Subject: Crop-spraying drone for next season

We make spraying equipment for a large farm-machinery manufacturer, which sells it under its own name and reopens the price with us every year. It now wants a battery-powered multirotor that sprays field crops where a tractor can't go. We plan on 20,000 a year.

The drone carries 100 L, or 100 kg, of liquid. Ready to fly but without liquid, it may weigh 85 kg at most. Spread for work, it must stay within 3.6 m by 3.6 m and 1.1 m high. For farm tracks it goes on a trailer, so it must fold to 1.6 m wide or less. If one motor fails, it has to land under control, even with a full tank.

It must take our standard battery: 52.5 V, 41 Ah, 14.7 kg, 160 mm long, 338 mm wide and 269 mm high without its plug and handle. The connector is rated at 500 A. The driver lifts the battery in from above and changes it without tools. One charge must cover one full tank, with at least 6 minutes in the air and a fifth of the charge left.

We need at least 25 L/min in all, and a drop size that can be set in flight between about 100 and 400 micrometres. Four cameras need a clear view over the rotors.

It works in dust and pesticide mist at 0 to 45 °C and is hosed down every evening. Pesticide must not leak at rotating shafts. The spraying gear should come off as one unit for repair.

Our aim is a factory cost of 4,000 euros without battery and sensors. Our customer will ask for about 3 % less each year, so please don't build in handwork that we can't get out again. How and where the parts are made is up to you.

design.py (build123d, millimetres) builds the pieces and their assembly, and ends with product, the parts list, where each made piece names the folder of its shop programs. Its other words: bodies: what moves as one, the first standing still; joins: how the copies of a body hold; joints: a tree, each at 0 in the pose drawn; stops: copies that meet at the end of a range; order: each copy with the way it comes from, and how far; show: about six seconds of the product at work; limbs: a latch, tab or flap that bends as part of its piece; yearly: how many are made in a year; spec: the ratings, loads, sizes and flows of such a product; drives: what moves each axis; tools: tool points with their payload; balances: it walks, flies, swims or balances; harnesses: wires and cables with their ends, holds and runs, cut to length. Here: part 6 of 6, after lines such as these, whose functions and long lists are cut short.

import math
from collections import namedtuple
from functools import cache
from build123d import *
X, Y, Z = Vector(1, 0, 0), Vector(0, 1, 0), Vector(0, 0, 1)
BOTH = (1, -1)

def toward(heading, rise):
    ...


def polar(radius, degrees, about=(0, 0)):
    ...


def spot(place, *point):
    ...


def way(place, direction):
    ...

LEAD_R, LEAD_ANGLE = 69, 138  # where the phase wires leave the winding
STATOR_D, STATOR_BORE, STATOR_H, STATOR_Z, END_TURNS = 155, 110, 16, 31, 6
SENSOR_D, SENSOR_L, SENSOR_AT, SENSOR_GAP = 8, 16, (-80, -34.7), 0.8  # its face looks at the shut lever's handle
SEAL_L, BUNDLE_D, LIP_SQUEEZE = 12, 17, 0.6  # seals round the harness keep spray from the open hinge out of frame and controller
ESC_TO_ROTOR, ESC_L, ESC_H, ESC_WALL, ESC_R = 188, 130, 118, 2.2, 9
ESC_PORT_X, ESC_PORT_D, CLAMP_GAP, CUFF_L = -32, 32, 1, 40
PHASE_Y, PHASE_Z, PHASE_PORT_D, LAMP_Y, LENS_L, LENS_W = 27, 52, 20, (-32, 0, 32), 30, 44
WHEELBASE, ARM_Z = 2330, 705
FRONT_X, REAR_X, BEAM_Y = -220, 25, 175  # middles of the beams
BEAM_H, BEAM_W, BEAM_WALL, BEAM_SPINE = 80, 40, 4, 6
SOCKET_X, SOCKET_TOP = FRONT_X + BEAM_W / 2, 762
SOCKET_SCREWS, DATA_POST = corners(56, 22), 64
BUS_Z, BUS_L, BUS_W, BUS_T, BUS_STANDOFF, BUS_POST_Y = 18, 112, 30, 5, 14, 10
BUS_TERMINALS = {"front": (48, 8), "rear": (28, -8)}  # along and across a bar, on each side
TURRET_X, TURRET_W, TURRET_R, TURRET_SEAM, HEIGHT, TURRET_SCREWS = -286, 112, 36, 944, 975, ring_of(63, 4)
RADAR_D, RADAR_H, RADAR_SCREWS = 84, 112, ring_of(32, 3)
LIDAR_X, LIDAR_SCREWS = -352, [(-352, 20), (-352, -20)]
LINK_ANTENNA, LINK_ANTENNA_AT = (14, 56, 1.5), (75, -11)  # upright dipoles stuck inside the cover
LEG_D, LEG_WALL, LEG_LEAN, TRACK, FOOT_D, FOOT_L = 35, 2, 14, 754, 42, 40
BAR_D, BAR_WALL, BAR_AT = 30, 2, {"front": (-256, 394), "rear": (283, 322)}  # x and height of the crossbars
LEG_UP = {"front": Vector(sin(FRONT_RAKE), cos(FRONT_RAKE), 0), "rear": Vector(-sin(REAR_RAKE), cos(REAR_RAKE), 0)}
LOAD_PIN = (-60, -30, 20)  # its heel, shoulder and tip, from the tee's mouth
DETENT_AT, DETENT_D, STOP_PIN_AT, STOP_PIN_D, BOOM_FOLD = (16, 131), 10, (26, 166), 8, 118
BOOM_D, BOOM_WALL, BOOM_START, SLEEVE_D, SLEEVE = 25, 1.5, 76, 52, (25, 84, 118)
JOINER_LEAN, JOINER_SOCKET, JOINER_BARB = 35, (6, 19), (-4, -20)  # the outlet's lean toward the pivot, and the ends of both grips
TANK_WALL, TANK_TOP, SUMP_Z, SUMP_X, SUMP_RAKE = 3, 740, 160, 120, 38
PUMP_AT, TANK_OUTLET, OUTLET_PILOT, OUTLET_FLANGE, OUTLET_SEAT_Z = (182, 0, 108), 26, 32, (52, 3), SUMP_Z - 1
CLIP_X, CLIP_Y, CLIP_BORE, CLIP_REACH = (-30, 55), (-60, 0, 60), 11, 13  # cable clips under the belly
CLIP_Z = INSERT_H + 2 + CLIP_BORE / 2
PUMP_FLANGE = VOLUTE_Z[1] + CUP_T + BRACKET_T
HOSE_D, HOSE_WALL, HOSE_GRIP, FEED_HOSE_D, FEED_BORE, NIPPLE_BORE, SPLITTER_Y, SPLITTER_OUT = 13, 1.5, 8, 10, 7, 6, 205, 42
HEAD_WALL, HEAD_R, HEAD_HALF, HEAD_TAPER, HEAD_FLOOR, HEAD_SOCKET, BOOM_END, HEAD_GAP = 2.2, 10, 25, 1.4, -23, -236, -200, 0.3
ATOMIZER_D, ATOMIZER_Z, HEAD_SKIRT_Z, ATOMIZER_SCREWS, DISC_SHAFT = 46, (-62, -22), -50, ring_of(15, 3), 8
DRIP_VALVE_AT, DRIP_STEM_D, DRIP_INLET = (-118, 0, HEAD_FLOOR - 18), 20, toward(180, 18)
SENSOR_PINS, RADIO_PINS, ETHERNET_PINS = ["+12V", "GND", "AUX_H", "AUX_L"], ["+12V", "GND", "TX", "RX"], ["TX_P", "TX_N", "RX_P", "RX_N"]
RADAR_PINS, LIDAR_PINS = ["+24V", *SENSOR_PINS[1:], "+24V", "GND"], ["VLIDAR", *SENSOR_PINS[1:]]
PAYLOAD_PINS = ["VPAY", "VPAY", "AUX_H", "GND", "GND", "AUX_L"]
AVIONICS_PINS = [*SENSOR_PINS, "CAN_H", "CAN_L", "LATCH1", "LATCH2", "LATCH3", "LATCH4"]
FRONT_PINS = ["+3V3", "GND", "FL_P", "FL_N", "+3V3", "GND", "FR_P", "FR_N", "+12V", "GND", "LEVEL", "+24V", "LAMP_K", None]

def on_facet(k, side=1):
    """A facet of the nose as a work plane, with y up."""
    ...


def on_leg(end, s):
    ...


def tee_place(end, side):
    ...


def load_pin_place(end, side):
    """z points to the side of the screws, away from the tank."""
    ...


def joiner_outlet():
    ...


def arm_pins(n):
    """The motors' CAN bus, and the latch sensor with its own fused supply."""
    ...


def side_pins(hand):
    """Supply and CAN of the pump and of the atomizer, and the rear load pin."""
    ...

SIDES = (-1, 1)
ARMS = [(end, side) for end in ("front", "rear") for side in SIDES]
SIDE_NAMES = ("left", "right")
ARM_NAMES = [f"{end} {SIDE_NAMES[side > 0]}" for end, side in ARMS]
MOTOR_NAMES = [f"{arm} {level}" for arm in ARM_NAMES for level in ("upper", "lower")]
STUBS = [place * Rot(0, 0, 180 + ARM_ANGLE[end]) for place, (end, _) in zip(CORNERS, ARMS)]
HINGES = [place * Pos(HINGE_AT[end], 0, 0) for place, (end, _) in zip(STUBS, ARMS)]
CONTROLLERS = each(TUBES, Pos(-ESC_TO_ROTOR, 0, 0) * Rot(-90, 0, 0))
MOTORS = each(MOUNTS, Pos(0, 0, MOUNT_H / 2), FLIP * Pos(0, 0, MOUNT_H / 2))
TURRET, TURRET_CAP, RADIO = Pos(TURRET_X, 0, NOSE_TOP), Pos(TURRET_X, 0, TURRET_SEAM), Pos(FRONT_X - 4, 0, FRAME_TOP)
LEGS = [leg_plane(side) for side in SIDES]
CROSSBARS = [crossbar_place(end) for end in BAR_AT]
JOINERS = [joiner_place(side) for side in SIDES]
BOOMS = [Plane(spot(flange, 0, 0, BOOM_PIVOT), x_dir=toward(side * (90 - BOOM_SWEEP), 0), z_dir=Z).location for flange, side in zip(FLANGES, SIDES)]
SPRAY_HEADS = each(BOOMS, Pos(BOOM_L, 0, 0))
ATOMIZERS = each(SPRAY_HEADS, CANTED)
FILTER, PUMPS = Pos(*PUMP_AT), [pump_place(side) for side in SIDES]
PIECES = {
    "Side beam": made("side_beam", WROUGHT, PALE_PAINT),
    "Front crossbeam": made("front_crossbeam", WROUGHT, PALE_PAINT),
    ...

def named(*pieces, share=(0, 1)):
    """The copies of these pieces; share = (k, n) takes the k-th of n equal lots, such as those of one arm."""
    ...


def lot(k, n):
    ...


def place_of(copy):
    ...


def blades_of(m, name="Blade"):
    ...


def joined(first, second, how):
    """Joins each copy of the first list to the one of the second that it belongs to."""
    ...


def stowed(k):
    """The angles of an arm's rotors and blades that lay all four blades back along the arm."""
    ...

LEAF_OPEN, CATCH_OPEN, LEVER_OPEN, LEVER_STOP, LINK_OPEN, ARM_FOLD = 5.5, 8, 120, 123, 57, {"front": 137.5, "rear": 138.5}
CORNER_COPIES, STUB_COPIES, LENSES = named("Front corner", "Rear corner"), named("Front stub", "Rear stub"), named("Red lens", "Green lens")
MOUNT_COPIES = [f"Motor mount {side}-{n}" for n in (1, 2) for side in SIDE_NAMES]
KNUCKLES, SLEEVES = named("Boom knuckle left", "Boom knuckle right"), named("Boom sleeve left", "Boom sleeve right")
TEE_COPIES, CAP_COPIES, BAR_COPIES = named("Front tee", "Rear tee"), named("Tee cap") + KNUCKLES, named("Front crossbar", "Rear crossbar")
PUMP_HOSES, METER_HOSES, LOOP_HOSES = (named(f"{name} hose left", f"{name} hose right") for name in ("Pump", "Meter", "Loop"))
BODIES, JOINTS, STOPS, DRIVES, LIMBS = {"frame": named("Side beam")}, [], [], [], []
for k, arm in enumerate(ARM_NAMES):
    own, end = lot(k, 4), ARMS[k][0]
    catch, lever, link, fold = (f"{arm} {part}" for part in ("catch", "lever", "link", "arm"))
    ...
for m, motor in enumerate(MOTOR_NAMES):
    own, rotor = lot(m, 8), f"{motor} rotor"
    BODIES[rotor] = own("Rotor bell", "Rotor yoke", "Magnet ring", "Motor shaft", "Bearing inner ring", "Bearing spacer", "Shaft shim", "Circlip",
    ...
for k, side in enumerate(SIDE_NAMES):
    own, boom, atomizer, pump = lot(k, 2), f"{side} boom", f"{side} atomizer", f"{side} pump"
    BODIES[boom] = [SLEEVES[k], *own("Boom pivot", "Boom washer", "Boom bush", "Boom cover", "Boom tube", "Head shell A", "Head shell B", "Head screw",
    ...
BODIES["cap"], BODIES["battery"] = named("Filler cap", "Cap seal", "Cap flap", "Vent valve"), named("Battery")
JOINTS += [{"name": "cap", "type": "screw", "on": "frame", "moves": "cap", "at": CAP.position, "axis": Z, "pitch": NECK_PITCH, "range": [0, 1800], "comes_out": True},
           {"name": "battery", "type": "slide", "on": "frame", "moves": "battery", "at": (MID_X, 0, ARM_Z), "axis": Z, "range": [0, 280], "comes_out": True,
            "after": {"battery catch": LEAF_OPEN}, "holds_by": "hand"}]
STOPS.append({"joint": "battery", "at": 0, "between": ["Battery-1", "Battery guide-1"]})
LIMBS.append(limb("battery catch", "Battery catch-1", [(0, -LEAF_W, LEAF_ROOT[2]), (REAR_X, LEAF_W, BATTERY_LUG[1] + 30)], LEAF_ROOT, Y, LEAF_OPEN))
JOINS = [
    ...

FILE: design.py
    *joined(LENSES, named("Controller housing"), "glue"), *joined(named("Boom tube"), SLEEVES, "glue"), *joined(named("Boom stop pin"), KNUCKLES, "press"),
    *joined(KNUCKLES, named("Leg frame"), "clamp"), *joined(named("Bracket nut"), BAR_COPIES, "crimp"), *joined(named("Boom bush"), SLEEVES, "glue"),
    *joined(PUMP_HOSES, named("Hose elbow"), "crimp"), *joined(PUMP_HOSES + METER_HOSES, named("Flow meter"), "crimp"),
    *joined(METER_HOSES, named("Hose splitter"), "crimp"), *joined(LOOP_HOSES, named("Hose splitter"), "crimp"),
    *joined(LOOP_HOSES, named("Hose joiner"), "crimp"), *joined(named("Hose clip"), LOOP_HOSES, "crimp"), *joined(named("Hose joiner"), KNUCKLES, "snap"),
    *joined(named("Union collar"), named("Pump volute", "Filter body"), "weld"), *joined(named("Cable bush"), KNUCKLES, "press"),
    *joined(named("Arm tube"), MOUNT_COPIES, "clamp"),
    *(join for first, second, how in (
        ("Arm seal", "Arm tube", "press"), ("Arm tube", "Hinge knuckle", "glue"), ("Arm collar", "Arm tube", "clamp"),
        ("Controller cradle", "Arm tube", "clamp"), ("Controller clamp", "Arm tube", "clamp"), ("Thermal pad", "Controller housing", "glue"),
        ("Phase grommet", "Controller housing", "snap"), ("Nose grommet", "Nose tray", "snap"), ("Link pin", "Hinge knuckle", "press"),
        ("Lever pin", "Latch lever", "press"), ("Latch sensor", "Hinge fork", "glue"), ("Stator", "Motor base", "glue"),
        ("Bearing outer ring", "Motor base", "press"), ("Bearing inner ring", "Motor shaft", "press"), ("Motor shaft", "Rotor bell", "press"),
        ("Rotor yoke", "Rotor bell", "glue"), ("Magnet ring", "Rotor yoke", "glue"), ("Circlip", "Motor shaft", "snap"),
        ("Thumb clip", "Thumb screw", "snap"),
        ("Front tee", "Leg frame", "clamp"), ("Rear tee", "Leg frame", "clamp"), ("Tee cap", "Leg frame", "clamp"), ("Hose splitter", "Rear tee", "clamp"),
        ("Boom cover", "Boom tube", "glue"), ("Winding guard", "Motor base", "glue"), ("Boom rest", "Leg frame", "glue"),
        ("Link antenna", "Nose cover", "glue"), ("Spray box lid", "Spray box", "glue"), ("Plug seal", "Spray box lid", "glue"),
        ("Feed seal", "Spray box lid", "glue"), ("Turret cap", "Turret", "glue"), ("Fisheye camera", "Turret cap", "glue"), ("Foot", "Leg frame", "glue"),
        ("Blade core CW", "Blade CW", "overmould"), ("Blade core CCW", "Blade CCW", "overmould"),
        ("Tank outlet", "Tank", "weld"), ("Tank insert", "Tank", "press"), ("Gauge bush", "Tank", "snap"), ("Level gauge", "Gauge bush", "press"),
        ("Cap seal", "Filler cap", "press"), ("Cap flap", "Filler cap", "snap"), ("Vent valve", "Filler cap", "snap"),
        ("Pump spindle", "Pump cup", "press"), ("Impeller magnet", "Impeller", "press"), ("Impeller magnet", "Pump rotor", "magnet"),
        ("Hose elbow", "Pump volute", "snap"), ("Blanking plug", "Hose splitter", "crimp"), ("Feed nipple", "Atomizer shroud", "snap"),
        ("Feed hose", "Feed nipple", "press"), ("Feed hose", "Drip valve", "crimp"),
        *((f"Head shell {half}", inner, "clamp") for half in "AB" for inner in ("Boom tube", "Atomizer motor", "Drip valve")),
    ) for join in joined(named(first), named(second), how)),
]


# ---------------------------------------------------------------- order of assembly


def put(what, direction=None, travel=60):
    return {"put": what} | ({} if direction is None else {"from": direction, "travel": travel})


def inserted(what, travel=30, side=1):
    """Screws, pins and rings go in along their own axis; those that share a direction share a step."""
    steps = {}
    for copy in what:
        direction = way(place_of(copy), side * Z)
        steps.setdefault(tuple(round(v, 4) + 0 for v in direction), put([], direction, travel))["put"].append(copy)
    return list(steps.values())


def group(name, steps, direction, travel):
    return [{"group": name, "steps": steps}, put([f"@{name}"], direction, travel)]


def frame_steps():
    def end_frame(beam_copy, pair):
        return [put([beam_copy]), put(pair[:1], -Y), put(pair[1:], Y)]
    steps = [*end_frame("Front crossbeam-1", CORNER_COPIES[:2]), put(named("Side beam"), X),
             *group("rear of the frame", end_frame("Rear crossbeam-1", CORNER_COPIES[2:]), X, 60), *inserted(named("Beam screw"))]
    for k, arm in enumerate(ARM_NAMES):
        own, out = lot(k, 4), way(STUBS[k], X)
        steps += [*group(f"{arm} stub", [put([STUB_COPIES[k]]), put(own("Cable seal"), -out)], out, 130), *inserted(own("Corner rivet"), 15),
                  *([put([f"Arm rest-{k - 1}"], out, 190)] if k > 1 else []),
                  put(own("Safety catch"), out, 130), put(own("Hinge fork"), out, 100), *inserted(own("Fork rivet", "Latch sensor"), 20),
                  *inserted(own("Latch nut"), 14), *inserted(own("Latch screw"), 14)]
    return steps + [put(named("Battery socket"), X, 30), *inserted(named("Socket screw")), *inserted(named("Bus bar")), *inserted(named("Bus screw")),
                    *inserted(named("Terminal screw")), put(named("Battery guide"), Z, 80), *inserted(named("Guide screw")), *inserted(named("Hanger")),
                    *inserted(named("Hanger screw"), 45), put(named("Radio module"), Z), *inserted(named("Radio screw")),
                    put(named("Battery catch"), Z), *inserted(named("Catch screw"))]


def tray_steps():
    boards = [put(named("Distribution board")), *inserted(named("Board spacer")), *inserted(named("Spacer screw")[:4]), *inserted(named("Avionics board")),
              *inserted(named("Spacer screw")[4:])]
    return [put(named("Nose tray")), *inserted(named("Nose grommet", "Front screw")), *inserted(named("Front nut"), 10), put(named("Lidar"), -Z),
            *inserted(named("Lidar screw")), *group("board stack", boards, Z, 100), *inserted(named("Board screw"))]


def cover_steps():
    return [put(named("Nose cover")), *inserted(named("Main radar", "RTK antenna", "Link antenna")), *inserted(named("Radar screw", "Antenna nut")),
            *inserted(named("Turret"), 140), *inserted(named("Turret screw")), *inserted(named("Nose panel")), *inserted(named("Panel screw")),
            *inserted(named("Panel nut"), 10), *group("camera cap", [put(named("Turret cap")), *inserted(named("Fisheye camera"))], Z, 30)]


def motor_steps(m):
    own, up = lot(m, 8), way(MOTORS[m], Z)
    rings = list(zip(own("Bearing outer ring"), own("Bearing inner ring")))
    bell = [put(own("Rotor bell")), put(own("Motor shaft"), up, 90), put(own("Rotor yoke"), -up, 70), put(own("Magnet ring"), -up)]
    return [put(own("Motor base")), put(list(rings[0]), -up), put(own("Bearing spacer"), up), put(list(rings[1]), up),
            put(own("Winding guard"), up), put(own("Stator"), up),
            *group(f"{MOTOR_NAMES[m]} bell", bell, up, 70), put(own("Shaft shim"), -up), put(own("Circlip"), -up)]


def propeller_steps(m):
    own, up = lot(m, 8), way(MOTORS[m], Z)
    blades = [step for core, blade in zip(blades_of(m, "Blade core"), blades_of(m)) for step in group(f"moulded {blade}", [put([core]), put([blade], up)], up, 60)]
    steps = [put(own("Propeller hub")), put(own("Blade screw"), -up), put(own("Blade washer")[:2], up), *blades, put(own("Blade washer")[2:], up),
             put(own("Blade clamp"), up), put(own("Pivot washer"), up), put(own("Blade nut"), up)]
    return [*group(f"{MOTOR_NAMES[m]} propeller", steps, up, 40), put(own("Hub screw"), up)]


def arm_steps(k):
    own, arm, out, aside, latch = lot(k, 4), ARM_NAMES[k], way(HINGES[k], X), way(CONTROLLERS[k], Z), way(HINGES[k], -Y)
    controller = [put(own("Controller housing")), *inserted(own("Phase grommet")), *inserted([LENSES[k]]), put(own("Thermal pad"), -aside),
                  put(own("Controller board"), -aside), *inserted(own("Controller board screw"), 45)]
    outer = [put(own("Arm tube")), put(own("Arm seal"), out, 270), put(own("Hinge knuckle"), -out, 80), *inserted(own("Knuckle rivet"), 15),
             *inserted(own("Arm collar"), 40), *inserted(own("Collar screw")), put([MOUNT_COPIES[k]], out, 80), *inserted(own("Locating screw", "Pinch screw")),
             *(step for m in (2 * k, 2 * k + 1) for step in group(f"{MOTOR_NAMES[m]} motor", motor_steps(m), way(MOTORS[m], Z), 40)),
             *inserted(own("Motor screw"))]
    return [*group(f"{arm} outer arm", outer, out, 60), put(own("Hinge spacer"), -latch, 40), *inserted(own("Hinge pin"), 90),
            *inserted(own("Hinge washer")), *inserted(own("Hinge screw")), put(own("Latch link"), latch, 30), *inserted(own("Link pin"), 50),
            put(own("Latch lever"), latch, 40), *inserted(own("Lever pin"), 50), put(own("Controller cradle"), aside), put(own("Port grommet"), aside),
            put(own("Controller gasket"), aside), *group(f"{arm} controller", controller, aside, 40), put(own("Controller clamp"), -aside),
            *inserted(own("Controller screw"), 70)]


def pump_steps(k):
    own, out = lot(k, 2), SIDES[k] * Y
    impeller = [put(own("Impeller")), put(own("Impeller magnet"), out)]
    volute = [put(own("Pump volute")), put([f"Union nut-{k + 1}"], -out), put([f"Union collar-{k + 1}"], -out), put(own("Pump O-ring"), out),
              put(own("Hose elbow"), way(PUMPS[k], X))]
    return [put(own("Pump cup")), *group(f"{SIDE_NAMES[k]} impeller", impeller, -out, 50), put(own("Pump spindle"), -out),
            *group(f"{SIDE_NAMES[k]} volute", volute, -out, 40), put(own("Pump bracket"), out), put(own("Pump motor", "Pump rotor"), out),
            *inserted(own("Pump screw"), 60)]


def tank_steps():
    screws = named("Tank screw")
    box = [put(named("Spray box")), *inserted(named("Spray board")), *inserted(named("Spray box lid")),
           *inserted(named("Lid screw", "Plug seal", "Feed seal"))]
    strainer = [put(named("Filter body")), put(["Union nut-3"], Z), put(["Union collar-3"], Z), put(["Union seal-3"], Z), put(named("Filter screen"), X, 80),
                put(["Union seal-4"], X), put(named("Filter cap"), X)]
    return [put(named("Tank")), put(named("Tank outlet"), -Z, 20), *inserted(named("Tank insert", "Gauge bush")), *inserted(named("Level gauge")), *group("spray box", box, -X, 30),
            *inserted(named("Flow meter")), *group("filter", strainer, -Z, 30),
            *(step for k, side in enumerate(SIDES) for step in (put([f"Union seal-{k + 1}"], side * Y), *group(f"{SIDE_NAMES[k]} pump unit", pump_steps(k), side * Y, 30))),
            *inserted(named("Cable clip")), *inserted(screws[16:], 16), *({"put": [copy], "in_place": "threaded"} for copy in PUMP_HOSES)]


def crossbar_steps(k):
    own = lot(k, 2)
    pins, saddles = own("Load pin"), own("Tank saddle")
    return [put([BAR_COPIES[k]]), *inserted(own("Bracket nut")), *(put([saddle], Y * math.copysign(1, place_of(saddle).position.Y), 160) for saddle in saddles),
            *(put([pin], side * Y) for pin, side in zip(pins, SIDES)), *inserted(own("Load pin screw")[1::2]), *inserted(own("Saddle screw"))]


def leg_steps(k):
    own, normal = lot(k, 2), way(LEGS[k], Z)
    return [put(own("Leg frame")), *({"put": [foot], "in_place": "opened"} for foot in own("Foot")), *inserted(own("Boom rest"), 380),
            put(TEE_COPIES[k::2], -SIDES[k] * Y), put(CAP_COPIES[k::2], SIDES[k] * Y),
            *inserted([copy for e in range(2) for copy in named("Tee screw", share=(2 * e + k, 4))]), put([f"Rail half {'AC'[k]}-1"], normal),
            put([f"Rail half {'BD'[k]}-1"], -normal), *inserted(own("Leg bolt"), 60), *inserted(own("Leg nut")), put(own("Hose splitter"), -SIDES[k] * Y)]


def boom_steps(k):
    own, out, aside, down = lot(k, 2), way(BOOMS[k], X), way(BOOMS[k], Y), way(ATOMIZERS[k], -Z)
    boom = [put(own("Boom tube")), put(own("Boom cover"), -out), put([SLEEVES[k]], -out), put(own("Boom bush"), -out),
            put(own("Head shell B"), -aside), put(own("Atomizer motor", "Atomizer shaft"), aside),
            put(own("Drip valve"), aside), put(own("Head shell A"), aside), *inserted(own("Head screw"), 45), put(own("Atomizer collar"), down),
            put(own("Atomizer shroud"), down), *inserted(own("Shroud screw"), 50), put(own("Feed nipple"), way(ATOMIZERS[k], -X), 15), put(own("Atomizer disc"), down),
            *inserted(own("Disc screw")), {"put": own("Feed hose"), "in_place": "threaded"}]
    return [*inserted(own("Cable bush", "Hose joiner"), 60), *group(f"{SIDE_NAMES[k]} boom unit", boom, out, 60), *inserted(own("Boom washer")),
            *inserted(own("Boom pivot", "Boom detent", "Boom stop pin")), *inserted(own("Blanking plug"), 12),
            *({"put": [copy], "in_place": "threaded"} for copy in (METER_HOSES[k], LOOP_HOSES[k], f"Hose sleeve {SIDE_NAMES[k]}-1", *own("Hose clip")))]


def module_steps():
    steps = tank_steps()
    for k, end in enumerate(BAR_AT):
        steps += group(f"{end} crossbar", crossbar_steps(k), way(CROSSBARS[k], Z), 130)
    steps += inserted(named("Tank screw")[:16])
    for k, side in enumerate(SIDES):
        steps += group(f"{SIDE_NAMES[k]} leg", leg_steps(k), side * Y, 80)
    steps += inserted(named("Load pin screw")[::2], 16)
    for k, device in enumerate(named("Spotlight", "Rear radar")):
        own, out = lot(k, 2), way(CROSSBARS[k], Z)
        steps += [*group(f"bracket {k + 1}", [put(own("Sensor bracket")), put([device], out), *inserted(own("Device screw"))], out, 40), *inserted(own("Bracket screw"))]
    return steps + boom_steps(0) + boom_steps(1)


ORDER = [
    *frame_steps(), *group("nose tray", tray_steps(), -Z, 100), *inserted(named("Tray screw"), 50),
    *(step for k in range(4) for step in arm_steps(k)),
    *group("spray module", module_steps(), -Z, 200), *inserted(named("Thumb washer")), *inserted(named("Thumb screw"), 55),
    *inserted(named("Thumb clip"), 35),
    *group("nose cover", cover_steps(), Z, 130), *inserted(named("Cover screw"), 55),
    *(step for m in range(8) for step in propeller_steps(m)),
    *group("filler cap", [put(named("Filler cap")), put(named("Cap seal"), -Z), *inserted(named("Vent valve", "Cap flap"))], Z, 40),
    put(named("Battery"), Z, 300),
]

# ---------------------------------------------------------------- wiring
# 52.5 V, 280 A mean and 450 A with a full tank: battery, whose own switch is the main switch, socket and bus bars.
#   Each arm takes 2 x AWG4 to its controller, and each motor 3 x AWG6 from one of that controller's two bridges.
#   Bullet contacts part a controller from its feed and from its motors. The battery's own protection guards these wires.
# 52.5 V, 16 A, fused at 20 A: distribution board, umbilical, spray board; fused again at 4 A for each pump and 6.3 A for each atomizer,
#   which have their own drivers and take their speeds from the AUX bus.
# From the distribution board: a doubled 12 V for flight controller and radio alone, 24 V for the radar with its cameras,
#   and 12 V through resettable fuses for LiDAR and latch sensors.
# From the spray board: 24 V for the spotlight; 12 V for rear radar, flow meter and level gauge; 3.3 V for the load pins.
# Pictures and point clouds go by Ethernet from radar and LiDAR to the radio, which has two link antennas beside the two for RTK.
# The rotors have no brakes or encoders, and there is no stop button: they stop by a command on the CAN bus,
#   and do not start while a latch sensor is open.
# Boards have a conformal coat. Plugs are packed with grease and the bus bars painted over after wiring, which is not drawn

CORE_COLOURS = ("red", "black", "white", "blue", "yellow", "green", "brown", "grey", "violet", "orange")
ATOMIZER_PINS = (6, 5, 7, 8)
ARM_AMPS, PHASE_AMPS = 112, 82  # hovering with a full tank
BULLET, PHASE_PLUG_X = {"by": "bullet", "amps": 150, "mm2": 25}, 100  # 8 mm gold contacts in sealing sleeves
TUBE_LUG = {"mm2": 25}  # tubular copper lug 25-5
ARM_LEADS = {"front": (80, 92, 150, 120, 490), "rear": (103, 100, 130, 265, 486)}


def socket(board, ref, **words):
    return {"board": board, "ref": ref, **words}


def end_on(copy, by, at, out, place=None, **words):
    place = place or place_of(copy)
    return {"on": copy, "by": by, "at": spot(place, *at), "out": way(place, out), **words}


def hold(place, at=(0, 0, 0), along=X, **words):
    return {"at": spot(place, *at), "along": way(place, Vector(along).normalized()), **words}


def breakout(at, along):
    return hold(Pos(), at, along)


def cable(kind, d, start, end, nets, amps, pins=None):
    """pins: those at the start, where they are not the first ones; the supply's cores carry the amps."""
    supply = lambda net: net[0] in "+V" or net in ("GND", "LAMP_K")
    cores = [[net, str(pins[k] if pins else k + 1), str(k + 1), CORE_COLOURS[k], amps if supply(net) else 0.05] for k, net in enumerate(nets)]
    return {"kind": kind, "d": d, "from": start, "to": end, "cores": cores}


def lead(name, after, start, end, way_there, kind, d, nets, amps):
    """A harness of one cable."""
    return {"name": name, "after": after, "ends": {"a": start, "b": end}, "runs": [["a", *way_there, "b"]],
            "cables": [cable(kind, d, "a", "b", nets, amps) if nets else {"kind": kind, "d": d, "from": "a", "to": "b", "amps": amps}]}


def bus_rings(y, z, out, **words):
    """Ring terminals on the upper (plus) and the lower bus bar."""
    ends = {}
    for pole, up in (("plus", 1), ("minus", -1)):
        at = Vector(SOCKET_X - BUS_STANDOFF - BUS_T, y, ARM_Z + up * (BUS_Z + z))
        screw = min(named("Terminal screw"), key=lambda copy: (place_of(copy).position - at).length)
        ends[pole] = {"on": screw, "by": "ring M5", "at": at, "out": out, "row": -X, **words}
    return ends


def arm_harness(k):
    (end, side), n, board = ARMS[k], k + 1, f"Controller board-{k + 1}"
    y, z = BUS_TERMINALS[end]
    level = ARM_Z + (14 if end == "front" else -14)
    in_beam = lambda x, across, height: (FRONT_X + x, side * across, height)
    plus, minus, hub, in_stub, in_arm = ARM_LEADS[end]
    to_seal = ([98, in_beam(-3, BEAM_Y, level - 4)] if end == "front" else
               [335, in_beam(8, BEAM_Y - 8, level), in_beam(50, BEAM_Y - 2, level), (REAR_X - 40, side * (BEAM_Y - 2), ARM_Z)])
    slack = [spot(HINGES[k], 60 + 30 * step, *polar(15, 75 * step)) for step in range(6)]
    sealed = lambda copy: hold(place_of(copy), (0, 0, SEAL_L / 2), Z, by=copy)
    through_bush = lambda x: [spot(CONTROLLERS[k], ESC_PORT_X + x + dx, 0, z) for dx, z in ((-18, -12 - x), (0, 14), (0, 36))]
    return {
        "name": f"{ARM_NAMES[k]} arm", "after": f"Port grommet-{n}",
        "ends": {**bus_rings(side * y, z, side * Y, **TUBE_LUG), "hub": socket("Distribution board-1", f"J{7 + k}", keyed="by numbered label"),
                 "latch": end_on(f"Latch sensor-{n}", "lead", (SENSOR_AT[0] - SENSOR_D / 2, SENSOR_AT[1] + SENSOR_L - 3, 0), -X, HINGES[k]),
                 "power": socket(board, "J1", out=way(CONTROLLERS[k], -Z), **BULLET), "bus": socket(board, "J2")},
        "holds": {"root": breakout(in_beam(1.5, 135, level), side * Y), "seal": sealed(f"Cable seal-{n}"),
                  "fork": hold(HINGES[k], (-140, 0, 0)), "port": sealed(f"Arm seal-{n}")},
        "runs": [["plus", plus, "root"], ["minus", minus, in_beam(-7 if end == "front" else 3, 95, ARM_Z - 12), "root"],
                 ["hub", hub, in_beam(-30, 78 if end == "front" else 70, level), "root"], {"via": ["root", *to_seal, "seal"], "cover": "braid"},
                 {"via": ["seal", in_stub, "fork"], "cover": "braid"}, ["fork", 66, "latch"], {"via": ["fork", in_arm, *slack, "port"], "cover": "braid"},
                 *(["port", length, *through_bush(x), to] for to, length, x in (("power", 145, -2), ("bus", 155, 4)))],
        "wires": [["VBAT", "plus.1", "power.1", "AWG4 silicone red", ARM_AMPS], ["GND", "minus.1", "power.2", "AWG4 silicone black", ARM_AMPS]],
        "cables": [cable("3x0.14 twisted flex cable", 3.5, "hub", "bus", arm_pins(n)[:3], 0.05),
                   cable("3x0.14 flex cable", 3, "hub", "latch", arm_pins(n)[3:], 0.02, (4, 5, 6))],
    }


def phase_harnesses(m):
    """The controller's tails, soldered on the bench, and the motor's own leads, which plug into them beside the mount."""
    k, motor, tails, leads = m // 2, MOTORS[m], f"{MOTOR_NAMES[m]} tails", f"{MOTOR_NAMES[m]} phases"
    up, fitted = round(way(CONTROLLERS[k], Y).dot(way(motor, Z))), f"@{ARM_NAMES[k]} controller"
    channel, aside = 1 if up < 0 else 2, round(way(CONTROLLERS[k], Z).dot(way(motor, Y)))
    port, grommet_copy = polar(LEAD_R, aside * LEAD_ANGLE), named("Phase grommet", share=(k, 4))[up < 0]
    plug = lambda out, mate: {**BULLET, "at": spot(CONTROLLERS[k], PHASE_PLUG_X, up * PHASE_Y, PHASE_Z), "out": way(CONTROLLERS[k], out),
                              "row": way(CONTROLLERS[k], Z), "pitch": 8, "mates": f"{mate}.plug", "body": f"{ARM_NAMES[k]} arm", "after": fitted}
    wires = lambda start, end: [[f"{phase}{channel}", f"{start}.{pin}", f"{end}.{pin}", "AWG6 silicone black", PHASE_AMPS] for pin, phase in enumerate("UVW", 1)]
    return [{"name": tails, "after": named("Controller board screw", share=(k, 4))[-1],
             "ends": {"pads": socket(f"Controller board-{k + 1}", f"J{2 + channel}", out=way(CONTROLLERS[k], toward(0, -35))), "plug": plug(-X, leads)},
             "holds": {"grommet": hold(place_of(grommet_copy), (0, 0, -1), Z, by=grommet_copy)},
             "runs": [["pads", 53, "grommet", PHASE_PLUG_X - ESC_L / 2 - 12.8, "plug"]], "wires": wires("pads", "plug")},
            {"name": leads, "after": fitted, "ends": {"plug": plug(X, tails), "motor": end_on(f"Stator-{m + 1}", "lead", (*port, -END_TURNS), -Z)},
             "runs": [["plug", (61, 65)[m % 2], spot(motor, *port, 0), "motor"]], "wires": wires("plug", "motor")}]


def nose_harnesses():
    hub, avionics = (lambda ref: socket("Distribution board-1", ref)), (lambda ref: socket("Avionics board-1", ref))
    tray, radar = "Tray screw-4", "Main radar-1"
    supply = {"name": "Nose supply", "after": tray, "ends": {**bus_rings(0, -9, toward(-125, 0)), "hub": hub("J1")},
              "holds": {"fork": breakout((-258, -32, ARM_Z), -X)}, "runs": [["plus", 45, "fork"], ["minus", 45, "fork"], ["fork", 52, "hub"]],
              "wires": [["VBAT", "plus.1", "hub.2", "AWG14 silicone red", 17], ["GND", "minus.1", "hub.1", "AWG14 silicone black", 17]]}
    return [
        supply,
        lead("Battery data", tray, hub("J3"), end_on("Battery socket-1", "JST GH 3", (DATA_POST, BEAM_W / 2 - 5, 0), -Y, row=Y), [90],
             "3x0.14 twisted cable", 3, SENSOR_PINS[1:], 0.05),
        lead("Avionics link", "Spacer screw-8", hub("J4"), avionics("J1"), [130, (-292, 48, 685), (-292, 34, 703)], "10x0.08 cable", 4, AVIONICS_PINS, 0.7),
        lead("Lidar", "Board screw-4", hub("J6"), end_on("Lidar-1", "JST GH 4", (3.5, 0, 0), Z, row=Y), [110, (-336, 22, 680), (LIDAR_X + 3.5, 0, 650)],
             "4x0.14 twisted cable", 3.5, LIDAR_PINS, 0.7),
        lead("Radio", tray, avionics("J2"), end_on("Radio module-1", "JST GH 4", (-16, 0, 8), -X, row=Y), [95, (-270, 0, 725)], "4x0.14 cable", 3.5, RADIO_PINS, 0.5),
        lead("Radar", tray, hub("J5"), end_on(radar, "JST GH 6", (0, 0, 0), -Z, row=Y), [225, (-335, 50, 700), (-345, 0, 720), (-300, -15, 735)],
             "6x0.14 twisted cable", 4, RADAR_PINS, 0.32),
        *(lead(f"Antenna {k + 1}", tray, end_on("Radio module-1", "U.FL", (-16, s * 34, 8), -X, exit=s * Y),
               end_on(f"RTK antenna-{k + 1}", "U.FL", (0, 0, -12), -Z, exit=-s * Y), [200, (-255, s * 70, 750), (-256, s * 112, 745), (-212, s * 128, 760)], "coax", 1.4, None, 0.05)
          for k, s in enumerate(BOTH)),
        *(lead(f"Link {k + 1}", tray, end_on("Radio module-1", "U.FL", (-16, s * 25, 8), -X, exit=s * Y),
               end_on(f"Link antenna-{k + 1}", "U.FL", (0, 0, LINK_ANTENNA[2]), Z, exit=way(on_facet(4, s), Y)), [165, (-265, s * 40, 745), (-325, s * 75, 740)], "coax", 1.4, None, 0.05)
          for k, s in enumerate(BOTH)),
        *(lead(f"{name} Ethernet", tray, end_on("Radio module-1", "JST GH 4", (-16, y, 8), -X, row=Y, keyed="by label"), far, there,
               "4x0.08 screened twisted cable", 3.8, ETHERNET_PINS, 0.05) for name, y, far, there in (
            ("Lidar", 13, end_on("Lidar-1", "JST GH 4", (-3.5, 0, 0), Z, row=Y, keyed="by label"), [210, (-300, 16, 738), (-356, 8, 700)]),
            ("Radar", -13, end_on(radar, "JST GH 4", (-7, 0, 0), -Z, row=Y, keyed="by label"), [290, (-275, -35, 735), (-300, -20, 725)]))),
        *(lead(f"Camera {k + 1}", "Turret screw-4", end_on(radar, "lead", (*polar(24, 135 + 90 * k), RADAR_H), Z),
               end_on(f"Fisheye camera-{k + 1}", "U.FL", (0, 0, -12), -Z, exit=toward(135 + 90 * k, 0)), [112, spot(TURRET, *polar(34, 95 + 90 * k), 160)], "coax", 1.1, None, 0.1)
          for k in range(4)),
    ]


def leg_tie(k, end, s, outward):
    """A cable tie on a leg; the cable lies along the leg's front (-1) or back (1)."""
    return hold(LEGS[k], on_leg(end, s) + LEG_UP[end].cross(Z) * outward * (LEG_D / 2 + 5), LEG_UP[end], tie=f"Leg frame-{k + 1}")


def umbilical():
    return {"name": "Umbilical", "after": "Thumb screw-4",
            "ends": {"a": socket("Distribution board-1", "J2", fitted_in_place=True), "b": socket("Spray board-1", "J1")},
            "holds": {"grommet": hold(place_of("Nose grommet-1"), (0, 0, -1), Z, by="Nose grommet-1"), "high": leg_tie(0, "front", 545, -1),
                      "low": leg_tie(0, "front", 510, -1)},
            "runs": [["a", 170, (-272, -84, 712), (-250, -112, 680), "grommet", 180, (-252, -170, 584), "high", 36, "low", 375,
                      (-282, -259, 450), (-290, -250, 394), (-272, -190, 295), "b"]],
            "cables": [cable("6x1.0 twisted flex cable", 8, "a", "b", PAYLOAD_PINS, 7.6)]}


def belly_clips(row):
    return {name: hold(place_of(copy), (0, CLIP_REACH, CLIP_Z), by=copy) for name, copy in zip(("fore", "aft"), named("Cable clip", share=(row, 3)))}


def load_pin_lead(k):
    down = way(load_pin_place(*ARMS[k]).inverse() * tee_place(*ARMS[k]), -Y)
    return end_on(f"Load pin-{k + 1}", "M5 4", X * (LOAD_PIN[1] - 5) + down * (BAR_D / 2 - 5), down)


def boom_plug(k, outboard, mate):
    """A half of the sealed plug pair at which a boom parts from the tank."""
    return {"by": "push-pull 4", "at": (340, SIDES[k] * 246, 222), "out": toward(SIDES[k] * 45, 0) * outboard, "mates": mate}


def side_harness(k):
    side, n, nets = SIDES[k], k + 1, side_pins("LR"[k])
    at = lambda x, y, z: (x, side * y, z)
    branch = lambda kind, d, to, pins, amps: cable(kind, d, "box", to, [nets[pin - 1] for pin in pins], amps, pins)
    return {"name": f"{SIDE_NAMES[k]} spray", "after": BOOM_STEP,
            "ends": {"box": socket("Spray board-1", f"J{2 + k}", keyed="by length", fitted_in_place=True), "pump": end_on(f"Pump motor-{n}", "lead", (0, 0, PUMP_FLANGE + 63), Z),
                     "scale": load_pin_lead(2 + k), "boom": boom_plug(k, -1, f"{SIDE_NAMES[k]} boom.plug")},
            "holds": {**belly_clips(2 * k), "sump": breakout(at(130, 160, 168), at(1, 1, 0)), "bar": breakout(at(285, 200, 215), at(2, 1, 1))},
            "runs": [{"via": ["box", 250, at(-205, 48, 208), "fore", 88, "aft", 135, at(90, 105, 176), "sump"], "cover": "tape"},
                     ["sump", 135, at(172, 192, 135), "pump"], {"via": ["sump", 180, at(215, 185, 180), "bar"], "cover": "tape"}, ["bar", 105, at(318, 196, 256), "scale"],
                     ["bar", 40, "boom"]],
            "cables": [branch("4x0.34 twisted flex cable", 5, "pump", (1, 2, 3, 4), 2.9), branch("4x0.5 twisted flex cable", 5.4, "boom", ATOMIZER_PINS, 4.8),
                       branch("4x0.08 screened cable", 3, "scale", (9, 10, 11, 12), 0.01)]}


def boom_harness(k):
    """The cable slides through the knuckle's bush as the boom folds."""
    side, nets = SIDES[k], side_pins("LR"[k])
    port = lambda z: spot(place_of(f"Cable bush-{k + 1}"), 0, 0, z)
    in_head = [spot(SPRAY_HEADS[k], x, 0, z) for x, z in ((BOOM_END, 6), (-120, -3), (-60, -13))]
    return {"name": f"{SIDE_NAMES[k]} boom", "after": BOOM_STEP,
            "ends": {"plug": boom_plug(k, 1, f"{SIDE_NAMES[k]} spray.boom") | {"fitted_in_place": True},
                     "head": end_on(f"Atomizer motor-{k + 1}", "lead", (-7, 0, ATOMIZER_Z[1] + 5), -X)},
            "holds": {"leg": leg_tie(k, "rear", 262, 1)},
            "runs": [["plug", 105, (385, side * 305, 228), "leg", 787, (347, side * 309, 312), port(-16), port(12),
                      spot(BOOMS[k], SLEEVE[0], 0, -9), spot(BOOMS[k], BOOM_START, 0, -6), *in_head, "head"]],
            "cables": [cable("4x0.5 twisted flex cable", 5.4, "plug", "head", [nets[pin - 1] for pin in ATOMIZER_PINS], 4.8)]}

def boom_hose(k):
    inlet = end_on(f"Hose joiner-{k + 1}", "fitting", (0, 0, JOINER_SOCKET[0]), Z, JOINERS[k] * joiner_outlet().location)
    return lead(f"{SIDE_NAMES[k]} boom hose", BOOM_STEP, inlet, end_on(f"Drip valve-{k + 1}", "fitting", DRIP_INLET * (22 - HOSE_GRIP), DRIP_INLET),
                [550, spot(BOOMS[k], BOOM_START, 0, 3), spot(SPRAY_HEADS[k], BOOM_END, 0, -4)], "PU hose 10x7", FEED_HOSE_D, None, 0)


def sensor_harnesses():
    under_bar = lambda y: hold(CROSSBARS[0], (y, -BAR_D / 2 - 3, 0), tie="Front crossbar-1")
    front = lambda kind, d, to, first, last, amps: cable(kind, d, "box", to, FRONT_PINS[first - 1:last], amps, range(first, last + 1))
    return [
        {"name": "Rear sensors", "after": BOOM_STEP,
         "ends": {"box": socket("Spray board-1", "J4"), "radar": end_on("Rear radar-1", "lead", (20, -21, 8), -Y),
                  "meter": end_on("Flow meter-1", "lead", (26, 0, 0), toward(-55, 0))},
         "holds": {**belly_clips(1), "recess": breakout((248, 30, 200), Z)},
         "runs": [{"via": ["box", 250, (-205, 8, 208), "fore", 88, "aft", 260, (110, 25, 153), (182, 36, 148), (236, 32, 158), "recess"], "cover": "spiral"},
                  ["recess", 85, "radar"], ["recess", 235, (250, 32, 320), (280, 42, 372), "meter"]],
         "cables": [cable("4x0.14 twisted cable", 4, "box", to, SENSOR_PINS, 0.25, range(first, first + 4)) for to, first in (("radar", 1), ("meter", 5))]},
        {"name": "Front sensors", "after": BOOM_STEP,
         "ends": {"box": socket("Spray board-1", "J5", fitted_in_place=True), "left": load_pin_lead(0), "right": load_pin_lead(1),
                  "gauge": end_on("Level gauge-1", "lead", (-16, 0, 7), -X), "lamp": end_on("Spotlight-1", "lead", (-43, 0, 8), -X)},
         "holds": {"side": breakout((-250, 84, 315), Z), "tie 1": under_bar(-48), "groove": breakout((-243, 22, 380), -Y), "tie 2": under_bar(48),
                   "tie 3": under_bar(165), "tie 4": under_bar(-165)},
         "runs": [{"via": ["box", 210, (-272, 15, 212), (-268, 72, 232), "side"], "cover": "tape"}, ["side", 63, "lamp"],
                  ["side", 115, (-256, 120, 364), "tie 4", 140, (-266, 214, 328), "right"], ["side", 85, "tie 1", 31, "groove"],
                  ["groove", 195, (-230, 0, 410), (-230, 0, 490), (-208, 0, 524), "gauge"],
                  ["groove", 75, "tie 2", 125, (-256, -112, 364), "tie 3", 140, (-266, -214, 328), "left"]],
         "cables": [front("4x0.08 screened cable", 3, "left", 1, 4, 0.01), front("4x0.08 screened cable", 3, "right", 5, 8, 0.01),
                    front("3x0.14 cable", 3.5, "gauge", 9, 11, 0.05), front("2x0.25 cable", 3.5, "lamp", 12, 13, 0.5)]},
    ]


BOOM_STEP = "Hose clip-2"
HARNESSES = [*map(arm_harness, range(4)), *(harness for m in range(8) for harness in phase_harnesses(m)), *nose_harnesses(), umbilical(),
             *map(side_harness, range(2)), *map(boom_harness, range(2)), *map(boom_hose, range(2)), *sensor_harnesses()]

SPIN = {f"{motor} rotor": 1440 for motor in MOTOR_NAMES} | {f"{side} {unit}": 2880 for side in SIDE_NAMES for unit in ("pump", "atomizer")}
CATCHES_OPEN, LEVERS, LINKS = ({f"{arm} {part}": angle for arm in ARM_NAMES} for part, angle in (("catch", CATCH_OPEN), ("lever", LEVER_OPEN), ("link", LINK_OPEN)))
ROTORS_STOWED = {name: SPIN[name] + angle % 360 for k in range(4) for name, angle in stowed(k)[0].items()}
BLADES_STOWED = {name: angle for k in range(4) for name, angle in stowed(k)[1].items()}
FOLDED = {end: {f"{end} {side} arm": angle for side in SIDE_NAMES} for end, angle in ARM_FOLD.items()}
BOOMS_FOLDED = {f"{side} boom": BOOM_FOLD for side in SIDE_NAMES}
SHOW = [{"move": SPIN, "seconds": 2.5, "steady": True}, {"move": ROTORS_STOWED | CATCHES_OPEN, "seconds": 0.6},
        {"move": BLADES_STOWED | LEVERS, "seconds": 0.8}, {"move": LINKS | dict.fromkeys(CATCHES_OPEN, 0), "seconds": 0.3},
        {"move": FOLDED["front"] | BOOMS_FOLDED, "seconds": 1}, {"move": FOLDED["rear"], "seconds": 1}]
PAYLOAD_KG, PEAK_THRUST = 100, 800  # newtons of a rotor pair at its peak torque; it hovers with 429 at the take-off mass of 175 kg
# Beyond each knuckle the liquid goes on by boom hose, anti-drip valve and feed hose to the disc
FLOWS = [{"of": "water", "bar": 2.5, "in": (PUMP_AT[0], 0, SUMP_Z - 5), "out": spot(joiner * joiner_outlet().location, 0, 0, JOINER_SOCKET[0]), "bore": NIPPLE_BORE}
         for joiner in JOINERS]

product = {
    "name": "Crop-spraying drone, 100 L, eight coaxial rotors",
    "yearly": 20000,
    "pieces": PIECES,
    "bodies": BODIES,
    "joins": JOINS,
    "joints": JOINTS,
    "stops": STOPS,
    "limbs": LIMBS,
    "drives": DRIVES,
    "order": ORDER,
    "harnesses": HARNESSES,
    "balances": True,
    "tools": [{"on": "Tank-1", "at": (92, 0, 439), "payload_kg": PAYLOAD_KG}],
    "show": SHOW,
    "spec": {"grams": 75000, "size": [None, None, HEIGHT], "volts": 52.5, "flows": FLOWS,
             "loads": [{"on": mount, "newtons": PEAK_THRUST, "way": Z} for mount in MOUNT_COPIES]},
}
